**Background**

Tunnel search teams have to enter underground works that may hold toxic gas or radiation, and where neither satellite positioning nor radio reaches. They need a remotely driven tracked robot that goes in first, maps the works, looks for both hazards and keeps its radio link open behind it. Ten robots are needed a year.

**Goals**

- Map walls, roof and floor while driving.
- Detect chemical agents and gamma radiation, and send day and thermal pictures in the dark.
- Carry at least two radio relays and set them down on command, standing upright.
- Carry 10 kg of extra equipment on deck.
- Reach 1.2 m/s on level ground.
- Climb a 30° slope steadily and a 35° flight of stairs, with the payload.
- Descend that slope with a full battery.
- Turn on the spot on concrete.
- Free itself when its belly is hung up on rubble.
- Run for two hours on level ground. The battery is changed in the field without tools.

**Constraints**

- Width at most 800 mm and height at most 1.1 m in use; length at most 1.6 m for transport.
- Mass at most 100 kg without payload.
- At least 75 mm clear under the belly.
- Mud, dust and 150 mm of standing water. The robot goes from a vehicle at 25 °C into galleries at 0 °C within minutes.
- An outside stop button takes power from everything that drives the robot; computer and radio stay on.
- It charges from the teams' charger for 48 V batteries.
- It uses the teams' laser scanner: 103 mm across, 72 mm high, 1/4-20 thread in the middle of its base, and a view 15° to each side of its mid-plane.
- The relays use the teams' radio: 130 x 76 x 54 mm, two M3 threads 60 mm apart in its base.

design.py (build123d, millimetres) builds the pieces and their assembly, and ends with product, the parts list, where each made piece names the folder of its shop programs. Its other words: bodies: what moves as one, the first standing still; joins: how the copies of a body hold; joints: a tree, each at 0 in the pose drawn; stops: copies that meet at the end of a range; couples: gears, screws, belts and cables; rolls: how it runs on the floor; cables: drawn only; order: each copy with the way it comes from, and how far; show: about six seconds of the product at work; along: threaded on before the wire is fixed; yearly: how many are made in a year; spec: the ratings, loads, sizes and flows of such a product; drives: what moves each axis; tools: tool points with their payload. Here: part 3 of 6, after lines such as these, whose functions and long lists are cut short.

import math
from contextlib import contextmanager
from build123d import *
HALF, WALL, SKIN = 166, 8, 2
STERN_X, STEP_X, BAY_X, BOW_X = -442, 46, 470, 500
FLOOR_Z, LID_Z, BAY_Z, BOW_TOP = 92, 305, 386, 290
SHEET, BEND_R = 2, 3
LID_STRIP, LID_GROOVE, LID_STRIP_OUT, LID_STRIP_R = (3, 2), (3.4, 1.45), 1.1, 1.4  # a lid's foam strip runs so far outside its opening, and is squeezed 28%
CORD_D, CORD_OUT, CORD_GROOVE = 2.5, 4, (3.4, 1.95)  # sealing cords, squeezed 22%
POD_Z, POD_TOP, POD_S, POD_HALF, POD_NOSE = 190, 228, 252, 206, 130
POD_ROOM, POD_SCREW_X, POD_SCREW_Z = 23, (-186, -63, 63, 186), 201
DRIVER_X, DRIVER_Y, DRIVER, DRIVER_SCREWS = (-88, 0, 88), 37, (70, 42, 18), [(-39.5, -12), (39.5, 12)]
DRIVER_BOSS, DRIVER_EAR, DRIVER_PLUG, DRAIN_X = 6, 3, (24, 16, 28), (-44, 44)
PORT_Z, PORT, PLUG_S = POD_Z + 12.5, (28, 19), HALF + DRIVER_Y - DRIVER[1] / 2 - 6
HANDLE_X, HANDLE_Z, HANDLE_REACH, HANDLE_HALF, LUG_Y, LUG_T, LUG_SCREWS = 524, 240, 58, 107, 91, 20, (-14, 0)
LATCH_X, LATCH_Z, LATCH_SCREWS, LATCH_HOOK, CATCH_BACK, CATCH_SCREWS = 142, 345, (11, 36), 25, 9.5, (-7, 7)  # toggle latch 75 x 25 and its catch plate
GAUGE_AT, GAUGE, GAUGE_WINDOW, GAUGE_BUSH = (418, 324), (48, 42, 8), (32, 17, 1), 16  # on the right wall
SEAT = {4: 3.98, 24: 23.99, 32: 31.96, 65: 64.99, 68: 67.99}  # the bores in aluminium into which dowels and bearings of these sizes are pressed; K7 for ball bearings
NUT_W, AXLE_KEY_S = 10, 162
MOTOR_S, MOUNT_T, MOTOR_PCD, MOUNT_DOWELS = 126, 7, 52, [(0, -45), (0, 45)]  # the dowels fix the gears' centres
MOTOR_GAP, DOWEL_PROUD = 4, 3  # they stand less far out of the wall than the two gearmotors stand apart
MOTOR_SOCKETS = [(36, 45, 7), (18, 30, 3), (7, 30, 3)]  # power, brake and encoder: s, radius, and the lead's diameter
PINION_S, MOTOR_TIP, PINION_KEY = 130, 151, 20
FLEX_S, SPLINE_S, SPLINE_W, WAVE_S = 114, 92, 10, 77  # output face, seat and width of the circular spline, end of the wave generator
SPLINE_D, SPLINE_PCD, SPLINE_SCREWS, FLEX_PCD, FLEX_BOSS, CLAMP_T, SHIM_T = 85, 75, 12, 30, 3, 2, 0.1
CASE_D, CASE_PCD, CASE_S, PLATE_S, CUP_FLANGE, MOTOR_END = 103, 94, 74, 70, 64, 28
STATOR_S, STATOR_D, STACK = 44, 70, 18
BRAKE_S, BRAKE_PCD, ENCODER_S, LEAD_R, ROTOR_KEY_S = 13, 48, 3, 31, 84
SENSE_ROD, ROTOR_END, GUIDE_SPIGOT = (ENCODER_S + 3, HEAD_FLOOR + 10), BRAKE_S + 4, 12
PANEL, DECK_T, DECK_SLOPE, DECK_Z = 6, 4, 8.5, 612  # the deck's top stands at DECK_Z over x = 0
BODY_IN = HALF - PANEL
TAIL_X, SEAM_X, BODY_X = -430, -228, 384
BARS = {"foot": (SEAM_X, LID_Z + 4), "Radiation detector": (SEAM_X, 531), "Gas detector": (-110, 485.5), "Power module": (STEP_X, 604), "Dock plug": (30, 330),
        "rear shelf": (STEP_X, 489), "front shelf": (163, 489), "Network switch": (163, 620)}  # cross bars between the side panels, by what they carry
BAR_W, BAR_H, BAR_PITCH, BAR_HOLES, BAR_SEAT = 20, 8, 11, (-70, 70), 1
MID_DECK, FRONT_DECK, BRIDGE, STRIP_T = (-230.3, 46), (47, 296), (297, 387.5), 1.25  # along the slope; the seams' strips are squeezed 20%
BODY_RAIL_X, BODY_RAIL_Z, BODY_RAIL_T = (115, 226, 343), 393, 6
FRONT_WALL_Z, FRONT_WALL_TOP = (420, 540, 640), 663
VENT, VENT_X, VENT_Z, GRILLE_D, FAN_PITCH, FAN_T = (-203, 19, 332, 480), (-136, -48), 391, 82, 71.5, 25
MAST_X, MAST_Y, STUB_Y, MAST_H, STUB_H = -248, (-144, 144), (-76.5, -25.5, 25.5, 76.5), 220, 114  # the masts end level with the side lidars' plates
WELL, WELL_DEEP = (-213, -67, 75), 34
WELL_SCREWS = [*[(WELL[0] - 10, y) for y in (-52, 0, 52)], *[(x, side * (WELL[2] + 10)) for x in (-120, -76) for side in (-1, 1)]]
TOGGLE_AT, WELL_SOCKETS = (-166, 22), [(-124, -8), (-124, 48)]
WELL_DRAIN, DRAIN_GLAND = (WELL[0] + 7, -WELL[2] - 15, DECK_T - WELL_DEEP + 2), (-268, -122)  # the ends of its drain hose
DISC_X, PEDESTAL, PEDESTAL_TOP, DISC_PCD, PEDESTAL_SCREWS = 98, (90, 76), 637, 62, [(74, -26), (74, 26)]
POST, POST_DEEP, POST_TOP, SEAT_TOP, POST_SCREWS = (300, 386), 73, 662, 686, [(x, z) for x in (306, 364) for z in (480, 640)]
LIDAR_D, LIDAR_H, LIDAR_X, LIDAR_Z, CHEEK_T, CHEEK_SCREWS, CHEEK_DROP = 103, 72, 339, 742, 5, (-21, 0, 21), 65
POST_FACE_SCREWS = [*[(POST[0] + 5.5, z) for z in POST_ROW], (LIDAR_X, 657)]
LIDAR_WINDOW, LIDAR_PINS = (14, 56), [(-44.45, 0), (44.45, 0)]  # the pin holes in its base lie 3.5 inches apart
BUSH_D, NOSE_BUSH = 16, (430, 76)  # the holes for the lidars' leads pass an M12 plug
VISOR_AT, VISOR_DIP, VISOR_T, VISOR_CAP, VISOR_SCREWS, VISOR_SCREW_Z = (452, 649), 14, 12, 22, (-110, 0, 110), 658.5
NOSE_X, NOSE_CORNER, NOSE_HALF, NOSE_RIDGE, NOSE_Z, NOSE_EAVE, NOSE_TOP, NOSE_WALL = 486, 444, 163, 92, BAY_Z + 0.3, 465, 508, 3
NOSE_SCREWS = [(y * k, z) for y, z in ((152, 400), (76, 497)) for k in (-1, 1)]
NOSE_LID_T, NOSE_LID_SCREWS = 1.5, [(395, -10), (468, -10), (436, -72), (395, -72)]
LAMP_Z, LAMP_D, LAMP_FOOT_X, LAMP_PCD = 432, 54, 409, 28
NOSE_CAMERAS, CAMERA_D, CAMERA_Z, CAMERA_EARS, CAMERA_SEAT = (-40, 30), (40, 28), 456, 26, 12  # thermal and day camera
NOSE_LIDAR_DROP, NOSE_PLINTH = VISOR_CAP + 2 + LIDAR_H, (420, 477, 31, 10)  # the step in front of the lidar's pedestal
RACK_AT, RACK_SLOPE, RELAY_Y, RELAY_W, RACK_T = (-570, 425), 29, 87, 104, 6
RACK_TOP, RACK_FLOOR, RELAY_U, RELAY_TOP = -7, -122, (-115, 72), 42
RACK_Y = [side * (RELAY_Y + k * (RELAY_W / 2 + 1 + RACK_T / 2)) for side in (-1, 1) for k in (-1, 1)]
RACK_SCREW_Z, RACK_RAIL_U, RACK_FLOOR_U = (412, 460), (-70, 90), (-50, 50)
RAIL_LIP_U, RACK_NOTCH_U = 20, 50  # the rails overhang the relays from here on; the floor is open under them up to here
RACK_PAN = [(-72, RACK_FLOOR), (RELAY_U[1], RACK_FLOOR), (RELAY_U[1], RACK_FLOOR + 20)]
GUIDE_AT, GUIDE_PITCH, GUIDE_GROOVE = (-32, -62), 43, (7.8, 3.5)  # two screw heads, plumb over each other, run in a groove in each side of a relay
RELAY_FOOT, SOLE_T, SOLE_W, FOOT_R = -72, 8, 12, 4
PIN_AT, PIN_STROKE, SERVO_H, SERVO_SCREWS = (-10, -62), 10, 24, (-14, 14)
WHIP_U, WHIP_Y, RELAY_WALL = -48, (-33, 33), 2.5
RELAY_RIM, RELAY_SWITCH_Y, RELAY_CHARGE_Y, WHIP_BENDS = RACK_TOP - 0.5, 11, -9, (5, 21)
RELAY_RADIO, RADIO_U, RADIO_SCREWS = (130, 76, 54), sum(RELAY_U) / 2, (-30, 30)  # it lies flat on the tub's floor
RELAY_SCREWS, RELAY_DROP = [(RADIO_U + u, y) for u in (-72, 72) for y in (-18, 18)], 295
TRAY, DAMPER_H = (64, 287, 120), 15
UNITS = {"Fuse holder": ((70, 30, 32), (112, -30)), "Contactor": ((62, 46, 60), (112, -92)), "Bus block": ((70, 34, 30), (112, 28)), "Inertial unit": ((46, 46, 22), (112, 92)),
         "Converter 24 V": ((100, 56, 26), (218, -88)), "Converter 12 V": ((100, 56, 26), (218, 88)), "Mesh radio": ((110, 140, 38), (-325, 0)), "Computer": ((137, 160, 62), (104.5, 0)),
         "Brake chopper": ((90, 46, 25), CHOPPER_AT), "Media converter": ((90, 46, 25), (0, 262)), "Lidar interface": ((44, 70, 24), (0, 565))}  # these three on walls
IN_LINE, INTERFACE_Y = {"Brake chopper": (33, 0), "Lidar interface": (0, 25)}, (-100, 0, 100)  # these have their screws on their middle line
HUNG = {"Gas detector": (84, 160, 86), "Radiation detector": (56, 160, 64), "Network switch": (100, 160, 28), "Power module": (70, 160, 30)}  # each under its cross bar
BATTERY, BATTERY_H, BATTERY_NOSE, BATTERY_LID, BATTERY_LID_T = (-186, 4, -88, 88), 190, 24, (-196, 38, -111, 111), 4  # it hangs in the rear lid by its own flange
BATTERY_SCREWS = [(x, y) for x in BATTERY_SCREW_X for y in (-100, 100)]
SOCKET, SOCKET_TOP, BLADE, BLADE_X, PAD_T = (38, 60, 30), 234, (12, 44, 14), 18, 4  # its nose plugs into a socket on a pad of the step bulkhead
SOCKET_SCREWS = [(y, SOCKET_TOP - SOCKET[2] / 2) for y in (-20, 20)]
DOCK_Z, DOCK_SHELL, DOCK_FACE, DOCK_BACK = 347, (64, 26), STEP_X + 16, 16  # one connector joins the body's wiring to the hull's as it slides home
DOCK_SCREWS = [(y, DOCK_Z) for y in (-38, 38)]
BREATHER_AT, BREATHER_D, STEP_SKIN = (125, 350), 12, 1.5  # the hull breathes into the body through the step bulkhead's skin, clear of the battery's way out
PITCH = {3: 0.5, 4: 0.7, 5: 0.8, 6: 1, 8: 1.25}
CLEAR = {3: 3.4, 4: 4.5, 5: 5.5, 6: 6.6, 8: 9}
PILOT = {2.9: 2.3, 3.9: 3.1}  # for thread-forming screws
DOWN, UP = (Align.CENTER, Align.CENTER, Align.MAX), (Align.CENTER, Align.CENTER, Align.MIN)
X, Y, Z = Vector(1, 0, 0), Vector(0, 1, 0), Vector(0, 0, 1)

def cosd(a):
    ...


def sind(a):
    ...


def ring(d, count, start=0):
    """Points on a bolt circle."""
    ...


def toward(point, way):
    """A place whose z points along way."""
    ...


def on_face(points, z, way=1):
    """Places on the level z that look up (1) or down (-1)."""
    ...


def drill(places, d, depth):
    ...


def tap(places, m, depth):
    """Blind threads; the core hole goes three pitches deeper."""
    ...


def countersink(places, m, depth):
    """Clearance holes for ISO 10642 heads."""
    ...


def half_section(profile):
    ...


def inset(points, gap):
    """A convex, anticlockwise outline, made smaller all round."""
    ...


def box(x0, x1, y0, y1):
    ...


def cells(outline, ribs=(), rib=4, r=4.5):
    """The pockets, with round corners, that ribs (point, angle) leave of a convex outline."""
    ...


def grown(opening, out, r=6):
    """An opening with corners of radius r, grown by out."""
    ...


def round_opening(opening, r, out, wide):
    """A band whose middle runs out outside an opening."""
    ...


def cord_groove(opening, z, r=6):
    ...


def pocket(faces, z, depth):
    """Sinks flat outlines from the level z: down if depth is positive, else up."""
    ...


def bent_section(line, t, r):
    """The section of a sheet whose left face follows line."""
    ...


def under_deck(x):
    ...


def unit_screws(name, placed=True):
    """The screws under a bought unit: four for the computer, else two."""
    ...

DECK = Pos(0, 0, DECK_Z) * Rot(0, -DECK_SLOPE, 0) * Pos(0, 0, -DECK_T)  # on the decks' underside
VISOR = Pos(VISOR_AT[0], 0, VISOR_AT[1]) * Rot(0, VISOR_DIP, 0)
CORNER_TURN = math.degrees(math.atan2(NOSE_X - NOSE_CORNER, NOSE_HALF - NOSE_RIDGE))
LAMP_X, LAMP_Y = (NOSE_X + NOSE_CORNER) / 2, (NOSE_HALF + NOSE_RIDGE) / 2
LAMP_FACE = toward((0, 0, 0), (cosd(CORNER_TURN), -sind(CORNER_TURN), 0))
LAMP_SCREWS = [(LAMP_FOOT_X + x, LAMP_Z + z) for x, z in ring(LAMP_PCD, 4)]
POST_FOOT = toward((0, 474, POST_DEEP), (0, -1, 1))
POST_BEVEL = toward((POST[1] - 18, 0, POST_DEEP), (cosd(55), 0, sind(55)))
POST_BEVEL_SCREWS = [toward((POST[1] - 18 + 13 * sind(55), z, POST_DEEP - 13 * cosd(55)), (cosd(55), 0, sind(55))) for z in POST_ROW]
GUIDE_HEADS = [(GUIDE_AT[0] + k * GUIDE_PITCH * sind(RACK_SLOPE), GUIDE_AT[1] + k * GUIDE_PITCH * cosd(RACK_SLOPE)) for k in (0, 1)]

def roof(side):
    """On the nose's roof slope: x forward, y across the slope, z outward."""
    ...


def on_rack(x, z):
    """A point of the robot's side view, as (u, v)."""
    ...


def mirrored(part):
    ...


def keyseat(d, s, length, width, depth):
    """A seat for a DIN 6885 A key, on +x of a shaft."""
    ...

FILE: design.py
def make_switch_well():
    x0, x1, half = WELL
    opening, drain = (x0, x1, -half, half), toward(WELL_DRAIN, -Y)
    with BuildPart() as well:
        extrude(grown(opening, 3, 4.5), amount=WELL_DEEP + 3 - DECK_T, dir=-Z)
        extrude(grown(opening, 7.5, 4.5), amount=4, dir=-Z)  # a flange for the sealing cord
        with Locations(*on_face([(x + 2, y) if x < x0 else (x, y - math.copysign(2, y)) for x, y in WELL_SCREWS], 0)):
            Box(14, 14, 12, align=DOWN)
        with Locations(drain):  # the spigot of the drain, in the lowest corner
            Cylinder(3.5, 13, align=DOWN)
        pocket([grown(opening, 0, 4.5)], 0, WELL_DEEP - DECK_T)
        cord_groove(opening, 0, 4.5)
        drill([drain], 4, 18)
        drill(on_face(WELL_SCREWS, 0), 4, 6)  # for heat-set inserts
        drill(on_face(WELL_SCREWS, 0), 3.4, 10)
        drill(on_face([TOGGLE_AT], 0), 12.3, WELL_DEEP + 3)
        drill(on_face(WELL_SOCKETS, 0), 16.3, WELL_DEEP + 3)
    return well.part


def make_antenna_pedestal():
    """A wedge that stands the disc antenna level on the deck."""
    with BuildPart() as pedestal:
        with Locations((DISC_X - 2, 0, PEDESTAL_TOP)):
            Box(*PEDESTAL, 30, align=DOWN)
        fillet(pedestal.edges().filter_by(Axis.Z), 5)
        split(bisect_by=Plane(DECK * Pos(0, 0, DECK_T)))
        drill(on_face([(DISC_X - 1, 0)], PEDESTAL_TOP), 14, 30)
        drill(on_face([(DISC_X + x, y) for x, y in ring(DISC_PCD, 3, 60)], PEDESTAL_TOP), PILOT[2.9], 30)
        drill([DECK * Pos(x, y, DECK_T) * Rot(180, 0, 0) for x, y in PEDESTAL_SCREWS], PILOT[3.9], 20)
    return pedestal.part


def make_front_wall():
    with BuildPart() as wall:
        with BuildSketch():
            Polygon(*box(-BODY_IN, BODY_IN, BAY_Z, FRONT_WALL_TOP), align=None)
        extrude(amount=WALL)
        pocket(cells(box(15 - BODY_IN, BODY_IN - 15, 512, 644), [((y, 0), 90) for y in (-56, 56)], 5, 6), WALL, WALL - 1.5)
        pocket(cells([(-140, 396), (140, 396), (140, 456), (84, 486), (-84, 486), (-140, 456)], r=8), WALL, WALL)  # open to the nose
        corners = [[(side * y, z) for y, z in ((86, 490), (154, 454), (154, 508), (86, 508))][::side] for side in (-1, 1)]
        bands = [box(-66, 66, 490, 508), *[box(a + 9, b - 9, 648, FRONT_WALL_TOP - 4) for a, b in zip(VISOR_SCREWS, VISOR_SCREWS[1:])]]
        pocket([face for relief in corners + bands for face in cells(relief)], 0, 1.5 - WALL)
        drill(on_face([*NOSE_SCREWS, *[(y, VISOR_SCREW_Z) for y in VISOR_SCREWS]], WALL), CLEAR[4], WALL)
        drill(on_face([(y + u, z) for y in INTERFACE_Y for u, z in unit_screws("Lidar interface")], WALL), CLEAR[4], WALL)
        tap([toward((side * BODY_IN, z, WALL / 2), X * side) for z in FRONT_WALL_Z for side in (-1, 1)], 3, 11.5)
    return wall.part


def make_visor():
    back = (BODY_X - VISOR_AT[0]) / cosd(VISOR_DIP)
    with BuildPart() as visor:
        with BuildSketch():
            Circle(55)
            Polygon(*box(back - 10, back, -BODY_IN, BODY_IN), align=None)
            make_hull()
        extrude(amount=-VISOR_T)
        with BuildSketch(Plane.XY.offset(-VISOR_T)):  # hollowed from below
            for side in (-1, 1):
                add(cells([(back + 16, side * 30), (-24, side * 57), (16, side * 58), (back + 16, side * 136)][::side], [((-24, side * 57), 90)], 3))
        extrude(amount=VISOR_T - 3, mode=Mode.SUBTRACT)
        Cylinder(54, VISOR_CAP, align=DOWN)
        drill(on_face([(0, 0)], -VISOR_CAP, -1), 102, VISOR_CAP - 3)
        split(bisect_by=Plane(VISOR.inverse() * toward((BODY_X, 0, 0), X)))
        drill(on_face([(-60, -20), (-60, 20)], 0), 6, 3)
        tap([VISOR.inverse() * toward((BODY_X, y, VISOR_SCREW_Z), -X) for y in VISOR_SCREWS], 4, 9.5)
    return visor.part


def make_lidar_post_right():
    x0, x1 = POST
    with BuildPart() as post:
        with BuildSketch() as plan:
            Polygon((x0, BODY_RAIL_Z + 12), (x1, BODY_RAIL_Z + 12), (x1, POST_TOP), (LIDAR_X + 28, POST_TOP), (LIDAR_X + 28, SEAT_TOP), (LIDAR_X - 28, SEAT_TOP),
                    (LIDAR_X - 28, POST_TOP - 8), (x0, POST_TOP - 22), align=None)
            fillet([v for v in plan.vertices() if abs(v.X - LIDAR_X) == 28 and v.Y < SEAT_TOP], 9)
        extrude(amount=POST_DEEP)
        split(bisect_by=Plane(POST_FOOT), keep=Keep.BOTTOM)
        split(bisect_by=Plane(POST_BEVEL), keep=Keep.BOTTOM)
        pocket(cells(box(x0 + 3, x1 - 17, 486, 634), r=9) + cells(box(x0 + 12, x1 - 28, 476, 668), r=9), 0, 7.5 - POST_DEEP)
        for z in (420, 432, 444, 454):  # steps that follow the slanted foot
            pocket(cells(box(x0 + 3, x1 - 3, z, 474), r=9), 0, BODY_RAIL_Z + 12 - z)
        pocket(cells(box(x0 + 9, x1 - 26, 504, 642), [((0, 575), 0)], 9), POST_DEEP, 4)
        extrude([Plane.YZ.offset(x1) * face for face in cells(box(480, 650, 10, POST_DEEP - 22), [((565, 0), 90)], 9)], amount=14, dir=-X, mode=Mode.SUBTRACT)
        drill([toward((LIDAR_X, SEAT_TOP, 11), Y)], BUSH_D, 30)  # the lidar's cable
        tap(on_face(POST_SCREWS, 0, -1), 4, 12)
        tap(on_face(POST_FACE_SCREWS, POST_DEEP) + POST_BEVEL_SCREWS, 3, 5)
        for z, way in ((0, -1), (POST_DEEP, 1)):
            tap(on_face([(LIDAR_X + x, LIDAR_Z - CHEEK_DROP) for x in CHEEK_SCREWS if x or way > 0], z, way), 4, 9)
    return post.part


def make_lidar_post_left():
    return mirrored(make_lidar_post_right())


def cheek():
    """A round plate on a foot; the lidar lies between two."""
    with BuildPart() as plate:
        with BuildSketch() as plan:
            Circle(55)
            Polygon(*box(-28, 28, -CHEEK_DROP - 6, 0), align=None)
            fillet(plan.vertices().filter_by(lambda v: v.Y < -1), 4)
        extrude(amount=CHEEK_T)
    return plate.part


def make_lidar_guard():
    with BuildPart() as plate:
        add(cheek())
        drill(on_face([(0, 0)], 0, -1), LIDAR_D - 5, CHEEK_T - SKIN)
        drill(on_face([(x, -CHEEK_DROP) for x in CHEEK_SCREWS], CHEEK_T), CLEAR[4], CHEEK_T)
    return plate.part


def make_lidar_mount():
    """Its foot comes down to the deck, and shuts the hollow post."""
    with BuildPart() as plate:
        add(cheek())
        with BuildSketch():
            Polygon(*[(x, under_deck(LIDAR_X + x) + DECK_T + 0.3 - LIDAR_Z) for x in (-28, 28)], (28, 3 - CHEEK_DROP), (-28, 3 - CHEEK_DROP), align=None)
        extrude(amount=CHEEK_T)
        drill(on_face([(x, -CHEEK_DROP) for x in CHEEK_SCREWS[::2]], CHEEK_T), CLEAR[4], CHEEK_T)
        drill(on_face([(0, 0)], CHEEK_T), 6.6, CHEEK_T)  # for the lidar's 1/4-20 screw
        drill(on_face(LIDAR_PINS, CHEEK_T), SEAT[4], CHEEK_T)
    return plate.part


def nose_body(wall):
    plan = [(BODY_X - 10 * wall, -NOSE_HALF), (NOSE_CORNER, -NOSE_HALF), (NOSE_X, -NOSE_RIDGE), (NOSE_X, NOSE_RIDGE), (NOSE_CORNER, NOSE_HALF), (BODY_X - 10 * wall, NOSE_HALF)]
    front = [(-NOSE_HALF, NOSE_Z - 10 * wall), (NOSE_HALF, NOSE_Z - 10 * wall), (NOSE_HALF, NOSE_EAVE), (NOSE_RIDGE, NOSE_TOP), (-NOSE_RIDGE, NOSE_TOP), (-NOSE_HALF, NOSE_EAVE)]
    with BuildPart() as body:
        with BuildSketch() as top_view:
            Polygon(*inset(plan, wall), align=None)
            fillet(top_view.vertices().filter_by(lambda v: v.X > BODY_X + 10), 8 - wall)
        extrude(amount=NOSE_TOP)
        with BuildSketch(Plane.YZ):
            Polygon(*inset(front, wall), align=None)
        extrude(amount=NOSE_X, mode=Mode.INTERSECT)
    return body.part


def make_nose():
    base = VISOR * Pos(0, 0, -NOSE_LIDAR_DROP)
    outside = nose_body(0)
    with BuildPart() as nose:
        add(outside)
        with Locations(base):  # the lidar's pedestal
            Cylinder(32, 58, align=DOWN)
        x0, x1, half, high = NOSE_PLINTH
        extrude(Pos(0, 0, NOSE_TOP) * grown((x0, x1, -half, half), 0, 4), amount=high, dir=Z)
        with BuildSketch(Plane(base * Rot(0, 0, 90))):  # two pegs keep it from turning
            SlotOverall(LIDAR_D - 4, 18)
        extrude(amount=-CHEEK_T)
        with Locations(*[base * Rot(0, 0, 90) * Pos(*pin) for pin in LIDAR_PINS]):
            Cylinder(1.9, 4, align=UP)
        add(nose_body(NOSE_WALL), mode=Mode.SUBTRACT)
        add(Solid.make_box(NOSE_X, 2 * NOSE_HALF, 2, Plane((BAY_X - 12, -NOSE_HALF, NOSE_Z))) & outside)  # a floor under the overhang
        split(bisect_by=Plane.YZ.offset(BODY_X))
        drill([base * Pos(0, 0, -CHEEK_T)], 58, 70)
        drill([base], 6.6, 10)
        drill(on_face([NOSE_BUSH], NOSE_TOP), BUSH_D, NOSE_WALL)
        bosses = [(toward((BODY_X, y, z), -X), 18, 14) for y, z in NOSE_SCREWS]
        bosses += [(roof(side) * Pos(x, -side * y, -1), 8, 7) for side in (-1, 1) for x, y in NOSE_LID_SCREWS]
        bosses += [(toward((NOSE_X - 1, y, CAMERA_Z + k * CAMERA_EARS), X), 8, CAMERA_SEAT - 1) for y in NOSE_CAMERAS for k in (-1, 1)]
        for place, d, high in bosses:
            add(Solid.make_cylinder(d / 2, high, Plane(place * Pos(0, 0, -high))) & outside)
        drill([toward((BODY_X, y, z), -X) for y, z in NOSE_SCREWS], PILOT[3.9], 12)
        drill([toward((NOSE_X - CAMERA_SEAT, y, CAMERA_Z + k * CAMERA_EARS), -X) for y in NOSE_CAMERAS for k in (-1, 1)], PILOT[2.9], 9.5)
        for y, d in zip(NOSE_CAMERAS, CAMERA_D):
            drill([toward((NOSE_X, y, CAMERA_Z), X)], d + 0.6, NOSE_WALL)
        for side in (-1, 1):
            outward = Vector(cosd(CORNER_TURN), side * sind(CORNER_TURN), 0)
            drill([toward((LAMP_X, side * LAMP_Y, LAMP_Z), outward)], LAMP_D + 0.6, NOSE_WALL)
            with Locations(Location(Plane((LAMP_X, side * LAMP_Y, LAMP_Z + 30), x_dir=Z, z_dir=outward)) * Pos(0, side * 33, 0)):
                Box(52, 6, 1.5, align=DOWN, mode=Mode.SUBTRACT)
            drill([toward((x, side * NOSE_HALF, z), Y * side) for x, z in LAMP_SCREWS], CLEAR[4], NOSE_WALL)
            drill([roof(side) * Pos(x, -side * y, 0) for x, y in NOSE_LID_SCREWS], PILOT[2.9], 8)
            hatch = [(402, side * 64), (432, side * 64), (458, side * 18), (402, side * 18)][::-side]
            extrude([roof(side) * face for face in cells(hatch)], amount=NOSE_WALL + 0.5, both=True, mode=Mode.SUBTRACT)
    return nose.part


def make_nose_lid():
    with BuildPart() as lid:
        with BuildSketch():
            add(cells([(BODY_X + 4, -79), (NOSE_CORNER - 1, -79), (NOSE_X - 5, -3), (BODY_X + 4, -3)], r=3))
        extrude(amount=NOSE_LID_T)
        drill(on_face(NOSE_LID_SCREWS, NOSE_LID_T), 3.2, NOSE_LID_T)
    return lid.part


# ---------------------------------------------------------------- Relay rack

def make_rack_plate():
    top, low = on_rack(TAIL_X, 472), on_rack(TAIL_X, 402)
    lip = RELAY_U[1] - BEND_R - 1
    with BuildPart() as plate:
        with BuildSketch() as plan:
            Polygon((-100, RACK_TOP), (-100, -78), (-72, RACK_FLOOR), (lip, RACK_FLOOR), (lip, RACK_FLOOR + 23), (95, RACK_FLOOR + 23), low, top, (125, RACK_TOP), align=None)
        extrude(amount=RACK_T)
        pocket(cells([(-91, -75), (-67, -110), (-42, -110), (-42, -20), (-91, -20)], r=8) + cells([(13, -110), (57, -110), (57, -20), (13, -20)], r=8)
               + cells([(65, -89), (92, -89), (122, -32), (115, -20), (65, -20)], r=8), RACK_T, RACK_T)
        pocket(cells(box(-34, 5, -112, -75), r=8), RACK_T, RACK_T)
        drill(on_face(GUIDE_HEADS, RACK_T), 4, RACK_T)
        drill(on_face([PIN_AT], RACK_T), 6.5, RACK_T)
        drill(on_face([(PIN_AT[0] + u, PIN_AT[1]) for u in SERVO_SCREWS], RACK_T), 3, RACK_T)
        tap([toward((u, RACK_TOP, RACK_T / 2), Y) for u in RACK_RAIL_U], 3, 8)
        tap([toward((u, RACK_FLOOR, RACK_T / 2), -Y) for u in RACK_FLOOR_U], 3, 8)
        tap([toward((*on_rack(TAIL_X, z), RACK_T / 2), (cosd(RACK_SLOPE), -sind(RACK_SLOPE), 0)) for z in RACK_SCREW_Z], 3, 9)
    return plate.part


def make_rack_rail():
    """Flush with its plate toward the mouth; further in it widens over the relays' rims."""
    edge = [(-100, RACK_T / 2), (RAIL_LIP_U - 12, RACK_T / 2), (RAIL_LIP_U + 8, 7), (118, 7)]
    with BuildPart() as rail:
        with BuildSketch() as plan:
            Polygon(*[(u, -y) for u, y in edge], *edge[::-1], align=None)
            fillet(plan.vertices(), 2.5)
        extrude(amount=3)
        drill(on_face([(u, 0) for u in RACK_RAIL_U], 3), CLEAR[3], 3)
    return rail.part


def make_rack_floor():
    """A comb that ties the four plates together, and is open under the relays"""
    with BuildPart() as floor:
        extrude(bent_section(RACK_PAN, SHEET, BEND_R), amount=max(RACK_Y) + RACK_T / 2 + 4, both=True)
        drill(on_face([(u, y) for u in RACK_FLOOR_U for y in RACK_Y], RACK_FLOOR), CLEAR[3], SHEET)
        notches = [box(RELAY_U[0], RACK_NOTCH_U, y - RELAY_W / 2 - 0.5, y + RELAY_W / 2 + 0.5) for y in (-RELAY_Y, RELAY_Y)]
        pocket([face for notch in notches for face in cells(notch, r=30)] + cells(box(-60, RACK_NOTCH_U, -22, 22), r=8), RACK_FLOOR, SHEET)
    return floor.part


def relay_plan(inward):
    return grown((*RELAY_U, -RELAY_W / 2, RELAY_W / 2), -inward, 40)


def relay_tub(wall):
    with BuildPart() as tub:
        extrude(Pos(0, 0, RELAY_FOOT + wall) * relay_plan(wall), amount=RELAY_RIM - RELAY_FOOT - wall, dir=Z)
        fillet(tub.edges().group_by(Axis.Z)[0], FOOT_R - wall)
    return tub.part


def make_relay_tub():
    """Low and wide, so that it rocks onto its foot from the slant at which it falls."""
    outside, (wide, deep), reach = relay_tub(0), GUIDE_GROOVE, 2 * GUIDE_PITCH
    flanks = [Plane((GUIDE_AT[0], side * RELAY_W / 2, GUIDE_AT[1]), x_dir=(sind(RACK_SLOPE), 0, cosd(RACK_SLOPE)), z_dir=Y * side) for side in (-1, 1)]
    with BuildPart() as tub:
        add(outside)
        add(relay_tub(RELAY_WALL), mode=Mode.SUBTRACT)
        extrude([Pos(0, 0, RELAY_RIM) * face for face in (relay_plan(1) - relay_plan(12)).faces()], amount=3, dir=-Z)  # a ledge for the cap
        with Locations(*on_face(RELAY_SCREWS, RELAY_RIM)):  # screw wells
            Cylinder(6, RELAY_RIM - RELAY_FOOT - 2, align=DOWN)
        drill(on_face(RELAY_SCREWS, RELAY_RIM - 3), 8, -RELAY_FOOT)
        drill(on_face(RELAY_SCREWS, RELAY_RIM), 3.2, 3)
        countersink(on_face([(RADIO_U + u, 0) for u in RADIO_SCREWS], RELAY_FOOT, -1), 3, RELAY_WALL)
        drill(on_face([(u, 0) for u in (RELAY_U[0] + 22, RELAY_U[1] - 22)], RELAY_FOOT, -1), 5, RELAY_WALL + 1)  # drains: the radio has its own sealed case
        sockets = [toward((PIN_AT[0], side * (RELAY_W / 2 - 1), PIN_AT[1]), Y * side) for side in (-1, 1)]
        with Locations(*sockets):  # for the latch pin, in either chamber
            Cylinder(6, 9, align=DOWN)
        for plane in flanks:  # a rib behind each groove
            add(Solid.make_box(reach, wide + 4, deep + 1, plane.offset(-deep - 2).shift_origin(plane.from_local_coords((-wide / 2 - 2, -wide / 2 - 2, -deep - 2)))) & outside)
        with BuildSketch(*flanks):
            with Locations((reach / 2, 0)):
                SlotCenterToCenter(reach + 1, wide)
            Polygon((GUIDE_PITCH + 8, -wide / 2), (reach, -wide), (reach, wide), (GUIDE_PITCH + 8, wide / 2), align=None)  # its mouth is flared
        extrude(amount=-deep, mode=Mode.SUBTRACT)
        drill([place * Pos(0, 0, 1) for place in sockets], 7.2, 8)
    return tub.part


def make_relay_sole():
    """Of slow-recovery foam, which takes the bounce out of the fall"""
    with BuildPart() as sole:
        extrude((relay_plan(FOOT_R) - relay_plan(FOOT_R + SOLE_W)).faces(), amount=SOLE_T, dir=Z)
    return sole.part


def relay_cap(wall):
    """A rounded shell with a flat top for the whips, and a dome in front."""
    half = RELAY_W / 2 - 4
    dome_u = RELAY_U[1] - 4 - half
    with BuildPart() as cap:
        with BuildSketch(Plane.XY.offset(RELAY_RIM)):
            with Locations(((RELAY_U[0] + 4 + dome_u) / 2, 0)):
                RectangleRounded(dome_u - RELAY_U[0] - 4 - 2 * wall, 2 * (half - wall) - 1, 36 - wall)
        extrude(amount=RELAY_TOP - RELAY_RIM - wall)
        fillet(cap.edges().group_by(Axis.Z)[-1], 8 - wall)
        with BuildSketch(Plane.XZ):
            with BuildLine():
                top = CenterArc((dome_u, RELAY_RIM + 7), half - wall, 0, 90)
                Polyline(top @ 1, (dome_u, RELAY_RIM), (dome_u + half - wall, RELAY_RIM), top @ 0)
            make_face()
        revolve(axis=Axis((dome_u, 0, 0), Z))
    return cap.part


def make_relay_cap():
    outside = relay_cap(0)
    with BuildPart() as cap:
        add(outside)
        add(relay_cap(RELAY_WALL), mode=Mode.SUBTRACT)
        for place in on_face(RELAY_SCREWS, RELAY_RIM):
            add(Solid.make_cylinder(4.5, 60, Plane(place)) & relay_cap(1))
        drill(on_face(RELAY_SCREWS, RELAY_RIM, -1), PILOT[2.9], 12)
        drill(on_face([*[(WHIP_U, y) for y in WHIP_Y], (WHIP_U, RELAY_SWITCH_Y)], RELAY_TOP), 6.5, RELAY_WALL)
        drill(on_face([(WHIP_U, RELAY_CHARGE_Y)], RELAY_TOP), 8.3, RELAY_WALL)
    return cap.part


# ---------------------------------------------------------------- Bought pieces

def turned(profile):
    with BuildPart() as piece:
        revolve(half_section(profile), Axis.Z)
    return piece.part


def sleeve(bore, d, z0, z1):
    return turned([(bore, z0), (d, z0), (d, z1), (bore, z1)])


def race(bore, d, wide):
    return turned([(bore, 0, 0.3), (d, 0, 0.3), (d, wide, 0.3), (bore, wide, 0.3)])

def steps_of(*levels):
    """A solid of round steps, each given as (diameter, from, to)."""
    return turned([(0, levels[0][1]), *[p for d, z0, z1 in levels for p in ((d, z0), (d, z1))], (0, levels[-1][2])])


def hex_socket(across, top, depth):
    extrude(Face(Wire.make_polygon([(x, y, top) for x, y in ring(across / cosd(30), 6)])), amount=depth, dir=-Z, mode=Mode.SUBTRACT)


def domed_screw(d, length, head, high, key):
    with BuildPart() as screw:
        with BuildSketch(Plane.XZ):
            with BuildLine():
                Polyline((0.22 * head, high), (0, high), (0, -length), (d / 2, -length), (d / 2, 0), (head / 2, 0), (head / 2, 0.15 * high))
                ThreePointArc((head / 2, 0.15 * high), (0.39 * head, 0.65 * high), (0.22 * head, high))
            make_face()
        revolve(axis=Axis.Z)
        hex_socket(key, high, 0.6 * high)
    return screw.part


def make_button_screw(m, length):  # ISO 7380
    return domed_screw(m, length, {3: 5.7, 4: 7.6, 5: 9.5, 6: 10.5, 8: 14}[m], 0.55 * m, {3: 2, 4: 2.5, 5: 3, 6: 4, 8: 5}[m])


def make_tapping_screw(d, length):
    return domed_screw(d, length, *{2.9: (5.5, 2.4), 3.9: (7.4, 3.2)}[d], 0.7 * d)


def make_lidar_screw():  # 1/4-20 UNC
    return domed_screw(6.35, 12.7, 11.1, 3.4, 4)


def make_cap_screw(m, length):  # ISO 4762
    with BuildPart() as screw:
        add(steps_of((m, -length, 0), (1.5 * m + 1, 0, m)))
        hex_socket(m - 1, m, 0.6 * m)
    return screw.part


def make_countersunk_screw(m, length):  # ISO 10642
    with BuildPart() as screw:
        revolve(half_section([(0, -length), (m, -length), (m, -0.62 * m), (2.24 * m, 0), (0, 0)]), Axis.Z)
        hex_socket((m + 1) / 2, 0, 0.45 * m)
    return screw.part


def make_hex_screw(m, length):  # ISO 4017
    with BuildPart() as screw:
        with BuildSketch():
            RegularPolygon(0.8 * m, 6, major_radius=False)
        extrude(amount=0.7 * m)
        Cylinder(m / 2, length, align=DOWN)
    return screw.part


def make_nut(d, across, high):
    with BuildPart() as nut:
        with BuildSketch():
            RegularPolygon(across / 2, 6, major_radius=False)
            Circle(d / 2, mode=Mode.SUBTRACT)
        extrude(amount=high)
    return nut.part


def make_axle_nut():  # KM9
    with BuildPart() as nut:
        add(sleeve(45, 65, 0, NUT_W))
        with PolarLocations(32.5, 4):
            Box(5, 6, NUT_W, align=UP, mode=Mode.SUBTRACT)
    return nut.part


def make_key(width, high, length):  # DIN 6885 A
    with BuildPart() as key:
        with BuildSketch():
            SlotOverall(length, width)
        extrude(amount=high)
    return key.part


def make_seal(bore, d, wide):
    return turned([(bore, wide / 2), (bore + 2, 0), (d, 0, 0.3), (d, wide, 0.3), (bore + 2, wide)])


def make_needle_cup():  # HK2520
    return turned([(26, 0), (32, 0, 0.5), (32, 20, 0.5), (26, 20), (26, 19), (30, 19), (30, 1), (26, 1)])


def make_circular_spline():
    with BuildPart() as spline:
        add(sleeve(63.2, SPLINE_D, SPLINE_S - SPLINE_W, SPLINE_S))
        drill(on_face(ring(SPLINE_PCD, SPLINE_SCREWS), SPLINE_S), CLEAR[4], SPLINE_W)
    return spline.part


def make_flexspline():
    mouth, boss = SPLINE_S - SPLINE_W, FLEX_S - FLEX_BOSS
    with BuildPart() as cup:
        revolve(half_section([(61.4, mouth), (63, mouth), (63, FLEX_S - 2), (40, FLEX_S - 2), (40, FLEX_S), (20, FLEX_S), (20, boss), (61.4, boss)]), Axis.Z)
        drill(on_face(ring(FLEX_PCD, 8), FLEX_S), CLEAR[6], FLEX_BOSS)  # the high-torque set takes M6 here, the plain one M4
    return cup.part


def make_wave_generator():
    with BuildPart() as wave:
        revolve(half_section([(11, WAVE_S), (25, WAVE_S), (25, SPLINE_S - SPLINE_W + 1), (61.2, SPLINE_S - SPLINE_W + 1), (61.2, SPLINE_S), (11, SPLINE_S)]), Axis.Z)
        with Locations((3.65, 0, WAVE_S)):
            Box(7.3, 4, SPLINE_S - WAVE_S, align=UP, mode=Mode.SUBTRACT)
    return wave.part


def make_stator():
    s0, s1 = STATOR_S, STATOR_S + STACK
    return turned([(50.8, s0), (53, s0), (53, s0 - 5), (66, s0 - 5), (66, s0), (STATOR_D, s0), (STATOR_D, s1), (66, s1), (66, s1 + 5), (53, s1 + 5), (53, s1), (50.8, s1)])


def make_brake_body():
    with BuildPart() as brake:
        revolve(half_section([(18, BRAKE_S), (56, BRAKE_S), (56, MOTOR_END), (18, MOTOR_END), (18, BRAKE_S + 10.1), (40, BRAKE_S + 10.1), (40, BRAKE_S + 6.9), (18, BRAKE_S + 6.9)]), Axis.Z)
        drill(on_face(ring(BRAKE_PCD, 3, 30), MOTOR_END), CLEAR[3], MOTOR_END - BRAKE_S)
    return brake.part


def make_brake_disc():
    with BuildPart() as disc:
        add(steps_of((17, ROTOR_END, BRAKE_S + 7), (39, BRAKE_S + 7, BRAKE_S + 10), (17, BRAKE_S + 10, MOTOR_END - 1)))
        with BuildSketch():
            Circle(5)
            with Locations((9.02, 0)):
                Rectangle(10, 10, mode=Mode.SUBTRACT)
        extrude(amount=MOTOR_END, mode=Mode.SUBTRACT)
    return disc.part


def make_encoder_case():
    with BuildPart() as case:
        revolve(half_section([(0, ENCODER_S), (56, ENCODER_S, 1), (56, BRAKE_S), (GUIDE_SPIGOT, BRAKE_S), (GUIDE_SPIGOT, BRAKE_S - 1.5), (24.4, BRAKE_S - 1.5), (24.4, ENCODER_S + 2.5), (0, ENCODER_S + 2.5)]), Axis.Z)
        drill(on_face(ring(BRAKE_PCD, 3, 30), BRAKE_S), CLEAR[3], BRAKE_S - ENCODER_S)
    return case.part


def make_gearmotor_case():
    with BuildPart() as case:
        add(steps_of((60, MOTOR_GAP / 2, 24), (90, 24, 62), (62, 62, MOTOR_S), (40, MOTOR_S, MOTOR_S + 3)))  # brake and encoder, motor, gear head, pilot
        for s, r, d in MOTOR_SOCKETS:
            with Locations(toward((0, r - 3, s), Y)):
                Cylinder(d / 2 + 2.5, 9, align=UP)
        drill(on_face([(0, 0)], MOTOR_S + 3), 18.1, 20.1)
        drill(on_face(ring(MOTOR_PCD, 4, 45), MOTOR_S), 5, 11)
    return case.part


def make_gearmotor_shaft():
    with BuildPart() as shaft:
        add(steps_of((18, MOTOR_S - 17, PINION_S), (14, PINION_S, MOTOR_TIP)))
        extrude(keyseat(14, (PINION_S + MOTOR_TIP) / 2, PINION_KEY, 5, 3), amount=5, mode=Mode.SUBTRACT)
        drill(on_face([(0, 0)], MOTOR_TIP), 6, 13)
    return shaft.part


def cased(size, screws, m):
    """A unit in a case that stands on z = 0 and is screwed from below."""
    with BuildPart() as unit:
        Box(*size, align=UP)
        chamfer(unit.edges().filter_by(Axis.Z), 3)
        drill(on_face(screws, 0, -1), m, 8)
    return unit.part


def make_unit(name):
    """With a keyed plug wherever a lead ends on it."""
    size, inward = HUNG.get(name) or UNITS[name][0], PLACES[name][0].inverse()
    ends = [(inward * toward(point, Vector(way) * sign), cable["d"]) for cable in CABLES for k, sign in ((0, 1), (-1, -1)) for _, point, way in [cable["through"][k]]]
    plugs = [(place, d) for place, d in ends if all(abs(v) < half / 2 + 0.01 for v, half in zip(place.position - Z * size[2] / 2, size))]
    with BuildPart() as unit:
        add(cased(size, unit_screws(name, False), 4))
        for place, d in plugs:
            with Locations(place):
                Cylinder(d / 2 + 2, 10)
            with Locations(place * Pos(d / 2 + 2, 0, 0)):
                Box(2, 2, 10)
        for place, d in plugs:
            drill([place * Pos(0, 0, 5)], d + 1, 5)
    return unit.part


def make_servo_driver():
    with BuildPart() as driver:
        Box(*DRIVER, align=UP)
        chamfer(driver.edges().filter_by(Axis.Z), 3)
        with Locations(*[(u - math.copysign(1, u), -v, DRIVER_BOSS) for u, v in DRIVER_SCREWS]):  # its ears
            Box(9, 8, DRIVER_EAR, align=UP)
        drill(on_face([(u, -v) for u, v in DRIVER_SCREWS], DRIVER_BOSS + DRIVER_EAR), CLEAR[3], DRIVER_EAR)
        with BuildSketch(Plane((0, DRIVER[1] / 2, POD_Z + POD_ROOM - PORT_Z), x_dir=X, z_dir=Y)):  # the shell of its socket
            RectangleRounded(22, 15, 2)
            RectangleRounded(19, 12, 1, mode=Mode.SUBTRACT)
        extrude(amount=6)
    return driver.part


def make_driver_plug():
    """Its nose lies under z = 0, and its hood reaches back into the hull."""
    with BuildPart() as plug:
        with BuildSketch():
            RectangleRounded(*DRIVER_PLUG[:2], 3)
        extrude(amount=DRIVER_PLUG[2])
        with BuildSketch():
            RectangleRounded(19, 12, 1)
        extrude(amount=-6)
    return plug.part


def make_battery():
    """Its flange lies on the rear lid, with a grip sunk in it; the blade under its nose is the plug."""
    x0, x1, y0, y1 = BATTERY
    with BuildPart() as pack:
        extrude(Pos(0, 0, LID_Z) * grown(BATTERY_LID, 0), amount=BATTERY_LID_T, dir=Z)
        extrude(Pos(0, 0, LID_Z) * grown(BATTERY, 0), amount=BATTERY_H, dir=-Z)
        extrude(Pos(0, 0, LID_Z) * grown((x0, x1 + BATTERY_NOSE, y0, y1), 0), amount=LID_Z - SOCKET_TOP - 1, dir=-Z)
        with Locations((BLADE_X, 0, SOCKET_TOP + 1)):
            Box(*BLADE, align=DOWN)
        with Locations(((x0 + x1) / 2, 0, LID_Z + BATTERY_LID_T)):
            Box(80, 110, 34, align=DOWN, mode=Mode.SUBTRACT)
            Box(20, 110, 8, align=DOWN)
        drill(on_face(BATTERY_SCREWS, LID_Z + BATTERY_LID_T), CLEAR[5], BATTERY_LID_T)
    return pack.part


def make_battery_socket():
    with BuildPart() as socket:
        with Locations((STEP_X - SOCKET[0] / 2, 0, SOCKET_TOP)):
            Box(*SOCKET, align=DOWN)
        with Locations((BLADE_X, 0, SOCKET_TOP)):
            Box(BLADE[0] + 0.6, BLADE[1] + 0.6, BLADE[2], align=DOWN, mode=Mode.SUBTRACT)
        chamfer(socket.faces().sort_by(Axis.Z)[-1].inner_wires()[0].edges(), 2)
        drill([toward((STEP_X, y, z), X) for y, z in SOCKET_SCREWS], 4, 8)
    return socket.part


def make_dock_socket():
    """Its gasketed flange lies behind the step bulkhead."""
    with BuildPart() as socket:
        with BuildSketch(Plane((STEP_X, 0, DOCK_Z), x_dir=Y, z_dir=X)):
            RectangleRounded(88, 32, 4)
        extrude(amount=-4)
        with BuildSketch(Plane((STEP_X, 0, DOCK_Z), x_dir=Y, z_dir=X)):
            RectangleRounded(*DOCK_SHELL, 4)
        extrude(amount=DOCK_FACE - STEP_X)
        with Locations((STEP_X + 2, 0, DOCK_Z)):
            Box(12, DOCK_SHELL[0] - 6, DOCK_SHELL[1] - 6, mode=Mode.SUBTRACT)
        chamfer(socket.faces().sort_by(Axis.X)[0].inner_wires()[0].edges(), 1.5)
        drill([toward((STEP_X, y, z), X) for y, z in DOCK_SCREWS], CLEAR[4], 4)
    return socket.part


def make_dock_plug():
    """Its insert floats 1 mm in its foot, and finds the socket by itself; drawn as one solid"""
    x, z = BARS["Dock plug"]
    with BuildPart() as plug:
        with Locations((x, 0, z + BAR_H / 2)):
            Box(BAR_W - 2, 2 * BAR_HOLES[1] + 14, 7, align=UP)
        with Locations(((DOCK_BACK + STEP_X - 4.5) / 2, 0, DOCK_Z)):
            Box(STEP_X - 4.5 - DOCK_BACK, *DOCK_SHELL)
        with Locations((STEP_X + 1, 0, DOCK_Z)):
            Box(12, DOCK_SHELL[0] - 6.4, DOCK_SHELL[1] - 6.4)
        drill(on_face([(x, y) for y in BAR_HOLES], z + BAR_H / 2, -1), 4, 7)
    return plug.part


def make_thumb_screw():  # DIN 653
    with BuildPart() as screw:
        add(steps_of((5, -16, 0), (20, 0, 4)))
        with PolarLocations(10.4, 18):
            Cylinder(1, 4, align=UP, mode=Mode.SUBTRACT)
    return screw.part


def make_charge_socket():
    return turned([(0, -12), (8, -12), (8, 0), (12, 0), (12, 2), (9, 2), (9, 4), (12, 4, 0.5), (12, 11, 1), (0, 11)])


def make_relay_radio():
    return cased(RELAY_RADIO, [(u, 0) for u in RADIO_SCREWS], 3)


def make_tray_damper():
    with BuildPart() as damper:
        add(steps_of((4, -6, 0), (15, 0, DAMPER_H)))
        drill(on_face([(0, 0)], DAMPER_H), 4, 5)
    return damper.part


def make_lidar_body():
    with BuildPart() as body:
        add(steps_of((LIDAR_D, 0, LIDAR_WINDOW[0]), (96, *LIDAR_WINDOW), (LIDAR_D, LIDAR_WINDOW[1], LIDAR_H)))
        drill(on_face([(0, 0)], 0, -1), 6.35, 9)  # 1/4-20 UNC
        drill(on_face(LIDAR_PINS, 0, -1), 4.1, 6)
    return body.part


def make_nose_camera(lens):
    """Its ears lie along x, under z = 0; it looks along z."""
    with BuildPart() as camera:
        Box(42, 42, 36, align=DOWN)
        Box(2 * CAMERA_EARS + 10, 12, 2, align=DOWN)
        revolve(half_section([(0, 0), (lens, 0), (lens, CAMERA_SEAT), (lens - 5, CAMERA_SEAT), (lens - 7, CAMERA_SEAT - 2), (0, CAMERA_SEAT - 2)]), Axis.Z)
        drill(on_face([(-CAMERA_EARS, 0), (CAMERA_EARS, 0)], 0), 3.2, 2)
    return camera.part


def make_lamp_body():
    """As on the right, about the middle of its lens."""
    foot = Pos(LAMP_FOOT_X - LAMP_X, LAMP_Y - NOSE_HALF + NOSE_WALL, 0) * Rot(90, 0, 0)
    with BuildPart() as lamp:
        with Locations(LAMP_FACE * Pos(0, 0, -4)):
            Cylinder(LAMP_D / 2, 30, align=DOWN)
        with Locations(foot):
            Cylinder(LAMP_PCD / 2 + 4.5, 7, align=DOWN)
        with Locations(foot * Pos(9, 0, -7)):
            Box(26, 14, 24, align=DOWN)
        drill([foot * Pos(x, y, 0) for x, y in ring(LAMP_PCD, 4)], 4, 6.5)
    return lamp.part


def make_fan():
    """It blows toward its struts, along z. Frame and rotor are one solid"""
    with BuildPart() as fan:
        with BuildSketch():
            RectangleRounded(80, 80, 4)
            Circle(38.2, mode=Mode.SUBTRACT)
        extrude(amount=-FAN_T)
        Cylinder(17.5, FAN_T - 1, align=DOWN)
        for turn in (0, 90):
            Box(78, 3, 3, rotation=(0, 0, turn), align=DOWN)
        with Locations(*[Rot(0, 0, 360 * k / 7) * Pos(26, 0, -14) * Rot(40, 0, 0) for k in range(7)]):
            Box(21, 18, 1.2)
        drill(on_face(ring(FAN_PITCH * math.sqrt(2), 4, 45), 0), 4, FAN_T)
    return fan.part


def make_filter_mesh():
    with BuildPart() as mesh:
        Box(86, 86, 1, align=DOWN)
        drill(on_face(ring(FAN_PITCH * math.sqrt(2), 4, 45), 0), CLEAR[4], 1)
    return mesh.part


def make_stop_body():
    return steps_of((22, -13, 0), (29.5, 0, 11))


def make_stop_nut():
    with BuildPart() as nut:
        add(sleeve(22, 29, -SKIN - 6, -SKIN))
        with PolarLocations(14.5, 12):
            Cylinder(1.45, SKIN + 6, align=DOWN, mode=Mode.SUBTRACT)
    return nut.part


def make_stop_contacts():
    """They clip onto the body's end, behind the panel."""
    with BuildPart() as contacts:
        with Locations((0, 0, -13)):
            Box(29.5, 29.5, 6, align=DOWN)
        with Locations((0, 0, -19)):
            Box(20, 38, 28, align=DOWN)
    return contacts.part


def make_stop_head():
    return turned([(0, 11), (18, 11), (18, 20), (30, 20, 1), (30, 38, 2.5), (0, 39)])


def make_capped_socket():
    return turned([(0, -16), (16, -16), (16, 0), (23, 0), (23, 3), (17, 3), (17, 10), (21, 10, 1), (21, 23, 1.5), (0, 23)])


def make_drive_camera():
    return turned([(0, -40), (22, -40), (22, 0), (29, 0), (29, 6, 1), (20, 6), (18, 4), (0, 4)])


def make_gauge_body():
    with BuildPart() as gauge:
        Box(*GAUGE, align=UP)
        fillet(gauge.edges().filter_by(Axis.Z), 4)
        with Locations((0, 0, GAUGE[2])):
            Box(*GAUGE_WINDOW, align=DOWN, mode=Mode.SUBTRACT)
        Cylinder(GAUGE_BUSH / 2, GAUGE_BUSH, align=DOWN)
    return gauge.part


def make_gauge_window():
    with BuildPart() as window:
        with Locations((0, 0, GAUGE[2])):
            Box(*GAUGE_WINDOW, align=DOWN)
    return window.part


def make_gland(bore):
    return turned([(bore, -8), (16, -8), (16, 0), (21.5, 0), (21.5, 3.5), (15, 3.5), (15, 5.5), (21, 5.5), (21, 25, 3), (bore, 25)])


def make_breather():
    """Air passes along its stem and out by the ports under its cap."""
    with BuildPart() as breather:
        add(make_nut(BREATHER_D, 16, 2.5))
        revolve(half_section([(7, -10), (BREATHER_D, -10, 0.8), (BREATHER_D, 0), (15, 0), (15, 6, 0.5), (0, 6), (0, 5), (7, 5)]), Axis.Z)
        drill([toward((x, y, 3.75), (x, y, 0)) for x, y in ring(16, 6, 30)], 1.5, 6)
    return breather.part


def make_grommet(d, bore, length):
    """Laid round its lead, and pushed into a hole of diameter d, up to its rim; its slit is drawn shut"""
    return turned([(bore, -length), (d + 0.04, -length, 0.4), (d + 0.04, 0), (d + 4, 0), (d + 4, 1.5, 0.5), (bore, 1.5)])


def make_cord(opening, r=6):
    """It lies in its groove in the level z = 0."""
    loop = Pos(0, 0, CORD_D / 2 - CORD_GROOVE[1]) * grown(opening, CORD_OUT, r).outer_wire()
    with BuildPart() as cord:
        with BuildSketch(Plane(loop @ 0, z_dir=loop % 0)):
            Circle(CORD_D / 2)
        sweep(path=loop)
    return cord.part


def make_lid_strip(opening):
    """It lies in its groove in the level z = 0."""
    with BuildPart() as strip:
        extrude([Pos(0, 0, LID_GROOVE[1]) * face for face in round_opening(opening, LID_STRIP_R, LID_STRIP_OUT, LID_STRIP[0])], amount=LID_STRIP[1], dir=-Z)
    return strip.part


def make_seam_strip(length=2 * HALF):
    with BuildPart() as strip:
        Box(STRIP_T, length, DECK_T, align=UP)
    return strip.part


def make_toggle(bush, case):
    """The top of its case lies on z = 0."""
    with BuildPart() as switch:
        Box(*case, align=DOWN)
        Cylinder(bush / 2, bush, align=UP)
        with Locations(Pos(0, 0, bush - 2) * Rot(0, -8, 0)):
            Cone(0.17 * bush, 0.22 * bush, 1.7 * bush, align=UP)
    return switch.part


def make_mast():
    ribs = [(d, z + dz) for z in range(82, 106, 5) for d, dz in ((23, 0), (21.5, 1), (23, 2))]
    return turned([(0, -10), (16, -10), (16, 0), (22, 0), (22, 8), (15, 8), (15, 30), (21, 33), (21, 58), (23, 60), *ribs, (23, MAST_H, 2), (0, MAST_H)])


def make_stub_antenna():
    return turned([(0, -7), (6, -7), (6, 0), (9, 0), (9, 14), (11, 18), (10, STUB_H, 1.5), (0, STUB_H)])


def make_whip(bend):
    """A gooseneck that is bent back, toward -x, by so many degrees, under a stiff sheath."""
    neck = Edge.make_tangent_arc((0, 0, 20), Z, (-85 * sind(bend / 2), 0, 20 + 85 * cosd(bend / 2)))
    with BuildPart() as whip:
        add(steps_of((6, -7, 0), (13, 0, 20)))
        sweep(Pos(0, 0, 20) * Face(Wire.make_circle(4)), path=neck)
        with Locations(toward(neck @ 1, neck % 1) * Pos(0, 0, -1)):
            add(turned([(0, 0), (15, 0, 2), (15, 136, 1), (0, 136)]))
    return whip.part


def make_disc_antenna():
    with BuildPart() as disc:
        Cylinder(48, 14, align=UP)
        fillet(disc.edges().group_by(Axis.Z)[-1], 8)
        drill(on_face(ring(DISC_PCD, 3, 60), 14), 6.5, 11)
        drill(on_face(ring(DISC_PCD, 3, 60), 14), 3.2, 14)
    return disc.part


def make_toggle_latch():
    """Shut past dead centre, with its pivot over the origin and its bail toward -x. Base, lever and bail are one solid"""
    with BuildPart() as latch:
        with BuildSketch(Plane.XZ):
            Polygon((-5, 0), (42, 0), (42, 1.2), (12, 1.2), (12, 5), (34, 12.6), (47, 16.2), (47, 17.4), (40, 15), (-3, 15), (-6.6, 10), align=None)
        extrude(amount=8.5, both=True)
        with Locations((12, 0, 1.2)):
            Box(16, 14.6, 12.6, align=UP, mode=Mode.SUBTRACT)
        bail = Wire.make_polygon([(x, y, 6) for x, y in ((7, -8), (7, -11), (-LATCH_HOOK - 1.5, -11), (-LATCH_HOOK - 1.5, 11), (7, 11), (7, 8))], close=False)
        add(Solid.sweep(Face(Wire.make_circle(1.5, Plane(bail @ 0, z_dir=bail % 0))), bail.fillet_2d(2.5, bail.vertices().sort_by(Axis.Y)[:2] + bail.vertices().sort_by(Axis.Y)[-2:])))
        drill(on_face([(x, 0) for x in LATCH_SCREWS], 18), 8, 16.8)  # the screws are reached with the lever open
        drill(on_face([(x, 0) for x in LATCH_SCREWS], 1.2), 4.3, 1.2)
    return latch.part


def make_catch_plate():
    """The bail bears on its hook at x = 0."""
    t, curl = 1.2, 8.25
    with BuildPart() as catch:
        with BuildSketch():
            with Locations((7.65, 0)):
                RectangleRounded(14.9, 25, 1.8)
        extrude(amount=t)
        with BuildSketch(Plane.XZ):
            with BuildLine():
                outer, inner = (CenterArc((3, curl), radius, 90, 90) for radius in (3 + t, 3))
                Polyline(outer @ 1, (-t, 0), (t, 0), (t, t), (0, t), inner @ 1)
                Line(outer @ 0, inner @ 0)
            make_face()
        extrude(amount=6.25, both=True)
        drill(on_face([(CATCH_BACK, y) for y in CATCH_SCREWS], t), 4.3, t)
    return catch.part


def make_latch_servo():
    with BuildPart() as servo:
        Box(2 * SERVO_SCREWS[1] + 8, 18, 2, align=UP)
        with Locations((0, -10, 0)):
            Box(19, 44, SERVO_H, align=UP)
        add(steps_of((6.1, 0, 3), (10.2, 3, 7 + PIN_STROKE)), mode=Mode.SUBTRACT)
        drill(on_face([(u, 0) for u in SERVO_SCREWS], 2), CLEAR[3], 2)
    return servo.part


def make_latch_pin():
    return turned([(0, -13), (6, -13, 1), (6, 3), (10, 3), (10, 7), (0, 7)])


def make_handle_pad():
    return turned([(12.05, 1 - HANDLE_HALF), (62, 1 - HANDLE_HALF, 3), (62, -1.5), (59, 0), (62, 1.5), (62, HANDLE_HALF - 1, 3), (12.05, HANDLE_HALF - 1)])


# ---------------------------------------------------------------- What the pieces are

PIECES = {}


def made(material, finish, *names):
    PIECES.update({name: {"folder": name.lower().replace(" ", "_"), "material": material, "finish": finish} for name in names})


def bought(sold_as, material, finish, grams, *names, threads=()):
    """grams: one figure, or one for each part of the unit. The threads are the first part's."""
    for name, mass in zip(names, grams if isinstance(grams, tuple) else (grams,)):
        PIECES[name] = {"bought": sold_as, "material": material, "finish": finish, "grams": mass}
    if threads:
        PIECES[names[0]]["threads"] = list(threads)


def tapped(places, d, depth, pitch=None):
    return [{"male": False, "d": d, "pitch": pitch or PITCH[d], "from": list(at.position), "to": list((at * Pos(0, 0, -depth)).position)} for at in places]


def thread(d, pitch, z0, z1, male=True):
    return [{"male": male, "d": d, "pitch": pitch, "from": [0, 0, z0], "to": [0, 0, z1]}]


BLACK = "#1b1b1c paint"
made("aluminium 6061-T6", BLACK, "Hull side right", "Hull side left", "Rear bulkhead", "Step bulkhead", "Front plate", "Rear lid", "Bay lid", "Driver pod", "Roller beam", "Roller shelf",
     "Bracket back", "Bracket rib", "Guide carrier", "Carrier post", "Handle lug right", "Handle lug left", "Rear housing", "Front housing", "Lid sill",
     "Tail side right", "Tail side left", "Mid side right", "Mid side left", "Front side right", "Front side left", "Body rail right", "Body rail left", "Cross bar", "Tail floor",
     "Tail wall", "Mid deck", "Front deck", "Bridge", "Front wall", "Visor", "Lidar post right", "Lidar post left", "Lidar guard", "Lidar mount", "Rack plate", "Handle rod",
     "Belly hatch", "Jack block", "Latch pad", "Tip cap", "Tip cover", "Foot bar")
made("aluminium 7075-T6", BLACK, "Flipper arm", "Flipper frame")
made("aluminium 6061-T6", "aluminium", "Motor mount", "Gear case", "Bearing plate", "Motor cup", "Bearing spacer", "Axle collar", "Rod plug", "Hub sleeve", "Tip hub", "Tip spacer")
made("aluminium 5052-H32", BLACK, "Belly pan", "Pod cover", "Vent plate", "Tail apron", "Tail cover", "Nose lid", "Rack rail", "Rack floor")
made("aluminium 5052-H32", "#2e2d2c paint", "Flipper disc")
made("aluminium 5052-H32", "aluminium", "Electronics tray")
made("aluminium 7075-T6", "aluminium", "Hollow axle", "Rotor shaft", "Roller axle")
made("alloy steel 42CrMo4", "steel", "Track gear", "Track pinion", "Clutch hub")
made("case-hardening steel 16MnCr5", "steel", "Pivot shaft")
made("stainless steel 303", "stainless steel", "Flipper boss", "Tip axle", "Sense rod", "Body stud")
made("stainless steel 304", "stainless steel", "Handle link", "Clamp ring")
made("acetal (POM)", "black plastic", "Road roller", "Rod guide")
made("HDPE", "black plastic", "Guide rail")
made("PA12", "black plastic", "Main pulley", "Flipper pulley", "Tip wheel", "Switch well", "Antenna pedestal", "Nose", "Relay tub", "Relay cap")
made("rubber", "#211e1a rubber", "Main belt", "Flipper belt")
made("foam", "black rubber", "Relay sole")
made("FR4", "green plastic", "Motion board")

bought("ball bearing 61909-2RS/C3, 45 x 68 x 12", "bearing steel", "steel", (75, 55), "Axle bearing outer ring", "Axle bearing inner ring")
bought("ball bearing 61810-2RS/C3, 50 x 65 x 7", "bearing steel", "steel", (27, 24), "Output bearing outer ring", "Output bearing inner ring")
bought("ball bearing 6802-2RS, 15 x 24 x 5, stainless", "stainless steel", "stainless steel", (4.2, 3), "Roller bearing outer ring", "Roller bearing inner ring")
bought("needle bearing HK2520, greased", "bearing steel", "steel", (18, 15), "Needle bearing cup", "Needle bearing needles")
PIECES.update({name: {"bought": "BEARING 6901"} for name in ("Small bearing outer ring", "Small bearing inner ring")})
bought("endless polyester cord ply 76 x 1, 2371 long, rubberised, 2 kN per % of stretch", "fabric", "#211e1a rubber", 215, "Main cord ply")
bought("endless aramid cord ply 42 x 1, 1469 long, rubberised, 4.4 kN per % of stretch", "fabric", "#211e1a rubber", 74, "Flipper cord ply")
bought("rotary shaft seal 52 x 68 x 8, type A, nbr", "rubber NBR", "black rubber", 22, "Axle seal")
bought("rotary shaft seal 25 x 32 x 4, type G, nbr", "rubber NBR", "black rubber", 2, "Pivot seal")
bought("thrust washer 25 x 38, bronze", "bronze", "brass", 10, "Thrust washer")
bought("bearing lock nut KM9, M45x1.5, self-locking", "steel", "steel", 120, "Axle nut", threads=thread(45, 1.5, 0, NUT_W, False))
bought("tolerance ring 40 x 42 x 16 for overload protection, slips at 250 N m, sorted to 225 to 275", "spring steel", "steel", 6, "Tolerance ring")
bought("diamond-coated friction shim 40 x 20 x 0.1, eight holes on 30", "steel", "steel", 0.5, "Friction shim")
bought("shim ring 12 x 16 x 1", "steel", "steel", 0.7, "Tip shim")
bought("parallel key DIN6885 A 8 x 7 x 18, steel C45", "steel C45", "steel", 7, "Axle key")
bought("parallel key DIN6885 A 5 x 5 x 20, steel C45", "steel C45", "steel", 4, "Pinion key")
bought("parallel key DIN6885 A 4 x 4 x 10, steel C45", "steel C45", "steel", 1, "Rotor key")
bought("strain wave reducer, high-torque cup component set 25, 120 to 1, 140 N m mean, 217 N m repeated peak, 395 N m momentary", "steel", "steel", (210, 84, 126), "Circular spline", "Flexspline", "Wave generator")
bought("frameless torque motor 70 x 18, bore 40, 48 V 8.2 A, 1.25 N m, Hall sensors", "steel", "copper", (273, 112), "Flipper stator", "Flipper rotor")
bought("spring-applied brake 56 x 15, 24 V 8 W, 1.3 N m", "steel", "blackened steel", (150, 20), "Brake body", "Brake disc")
bought("absolute encoder kit 56 x 10, 17 bit, 5 V, hub bore 3", "aluminium", "dark grey plastic", (35, 3), "Encoder case", "Encoder hub")
bought("brushless servo gear motor 48 V 500 W 13 A, 16 to 1, 23 N m, with 24 V brake and encoder", "steel", "dark grey paint", (2050, 70), "Gearmotor case", "Gearmotor shaft",
       threads=tapped(on_face(ring(MOTOR_PCD, 4, 45), MOTOR_S), 5, 11))
PIECES["Gearmotor shaft"]["threads"] = tapped(on_face([(0, 0)], MOTOR_TIP), 6, 13)
bought("servo driver 48 V, 15 A, 30 A peak, CAN with terminator switch, safe torque off, brake output", "aluminium", "blue paint", 70, "Servo driver")
bought("latching plug with hood for the servo driver", "PA6", "black plastic", 7, "Driver plug")
bought("large or penny washer ISO7093 M6, 18 x 1.6, zinc steel", "mild steel", "blackened steel", 2.8, "Large washer M6")
bought("large or penny washer ISO7093 M8, 24 x 2, zinc steel", "mild steel", "zinc steel", 6, "Large washer M8")
bought("button head screw 1/4-20 x 1/2, stainless", "stainless steel", "stainless steel", 4, "Lidar screw", threads=thread(6.35, 1.27, 0, -12.7))
bought("hardened dowel pin 4 m6 x 16, steel, ISO 8734", "hardened steel, 60 HRC", "blackened steel", 1.58, "Dowel")
PIECES.update({"Short dowel": {"bought": "ISO2338 4x10", "finish": "blackened steel"}, "Insert": {"bought": "INSERT M3x6"}, "Clinch nut": {"bought": "CLINCH M4"}})
PIECES.update({f"Washer M{m}": {"bought": f"ISO7089 M{m}", "finish": "blackened steel"} for m in (5, 6)})
bought("thin nut M10x1, 14 across flats", "steel", "steel", 2, "Rotor nut", threads=thread(10, 1, 0, 3, False))
NUTS = {"Panel nut M6": (6, 0.75, 8, 2), "Panel nut M12": (12, 1, 14, 2), "Panel nut M16": (16, 1, 19, 2.5), "Gland nut": (16, 1.5, 19, 2.8), "Panel nut M8": (8, 0.5, 10, 2), "Panel nut M22": (22, 1.5, 26, 3),
        "Breather nut": (BREATHER_D, 1.5, 15, 2.8)}
for name, (d, pitch, across, high) in NUTS.items():
    bought(f"panel nut M{d}x{pitch}, {across} across flats", "brass", "nickel", round(0.0085 * high * (0.87 * across ** 2 - 0.79 * d ** 2), 1), name, threads=thread(d, pitch, 0, high, False))
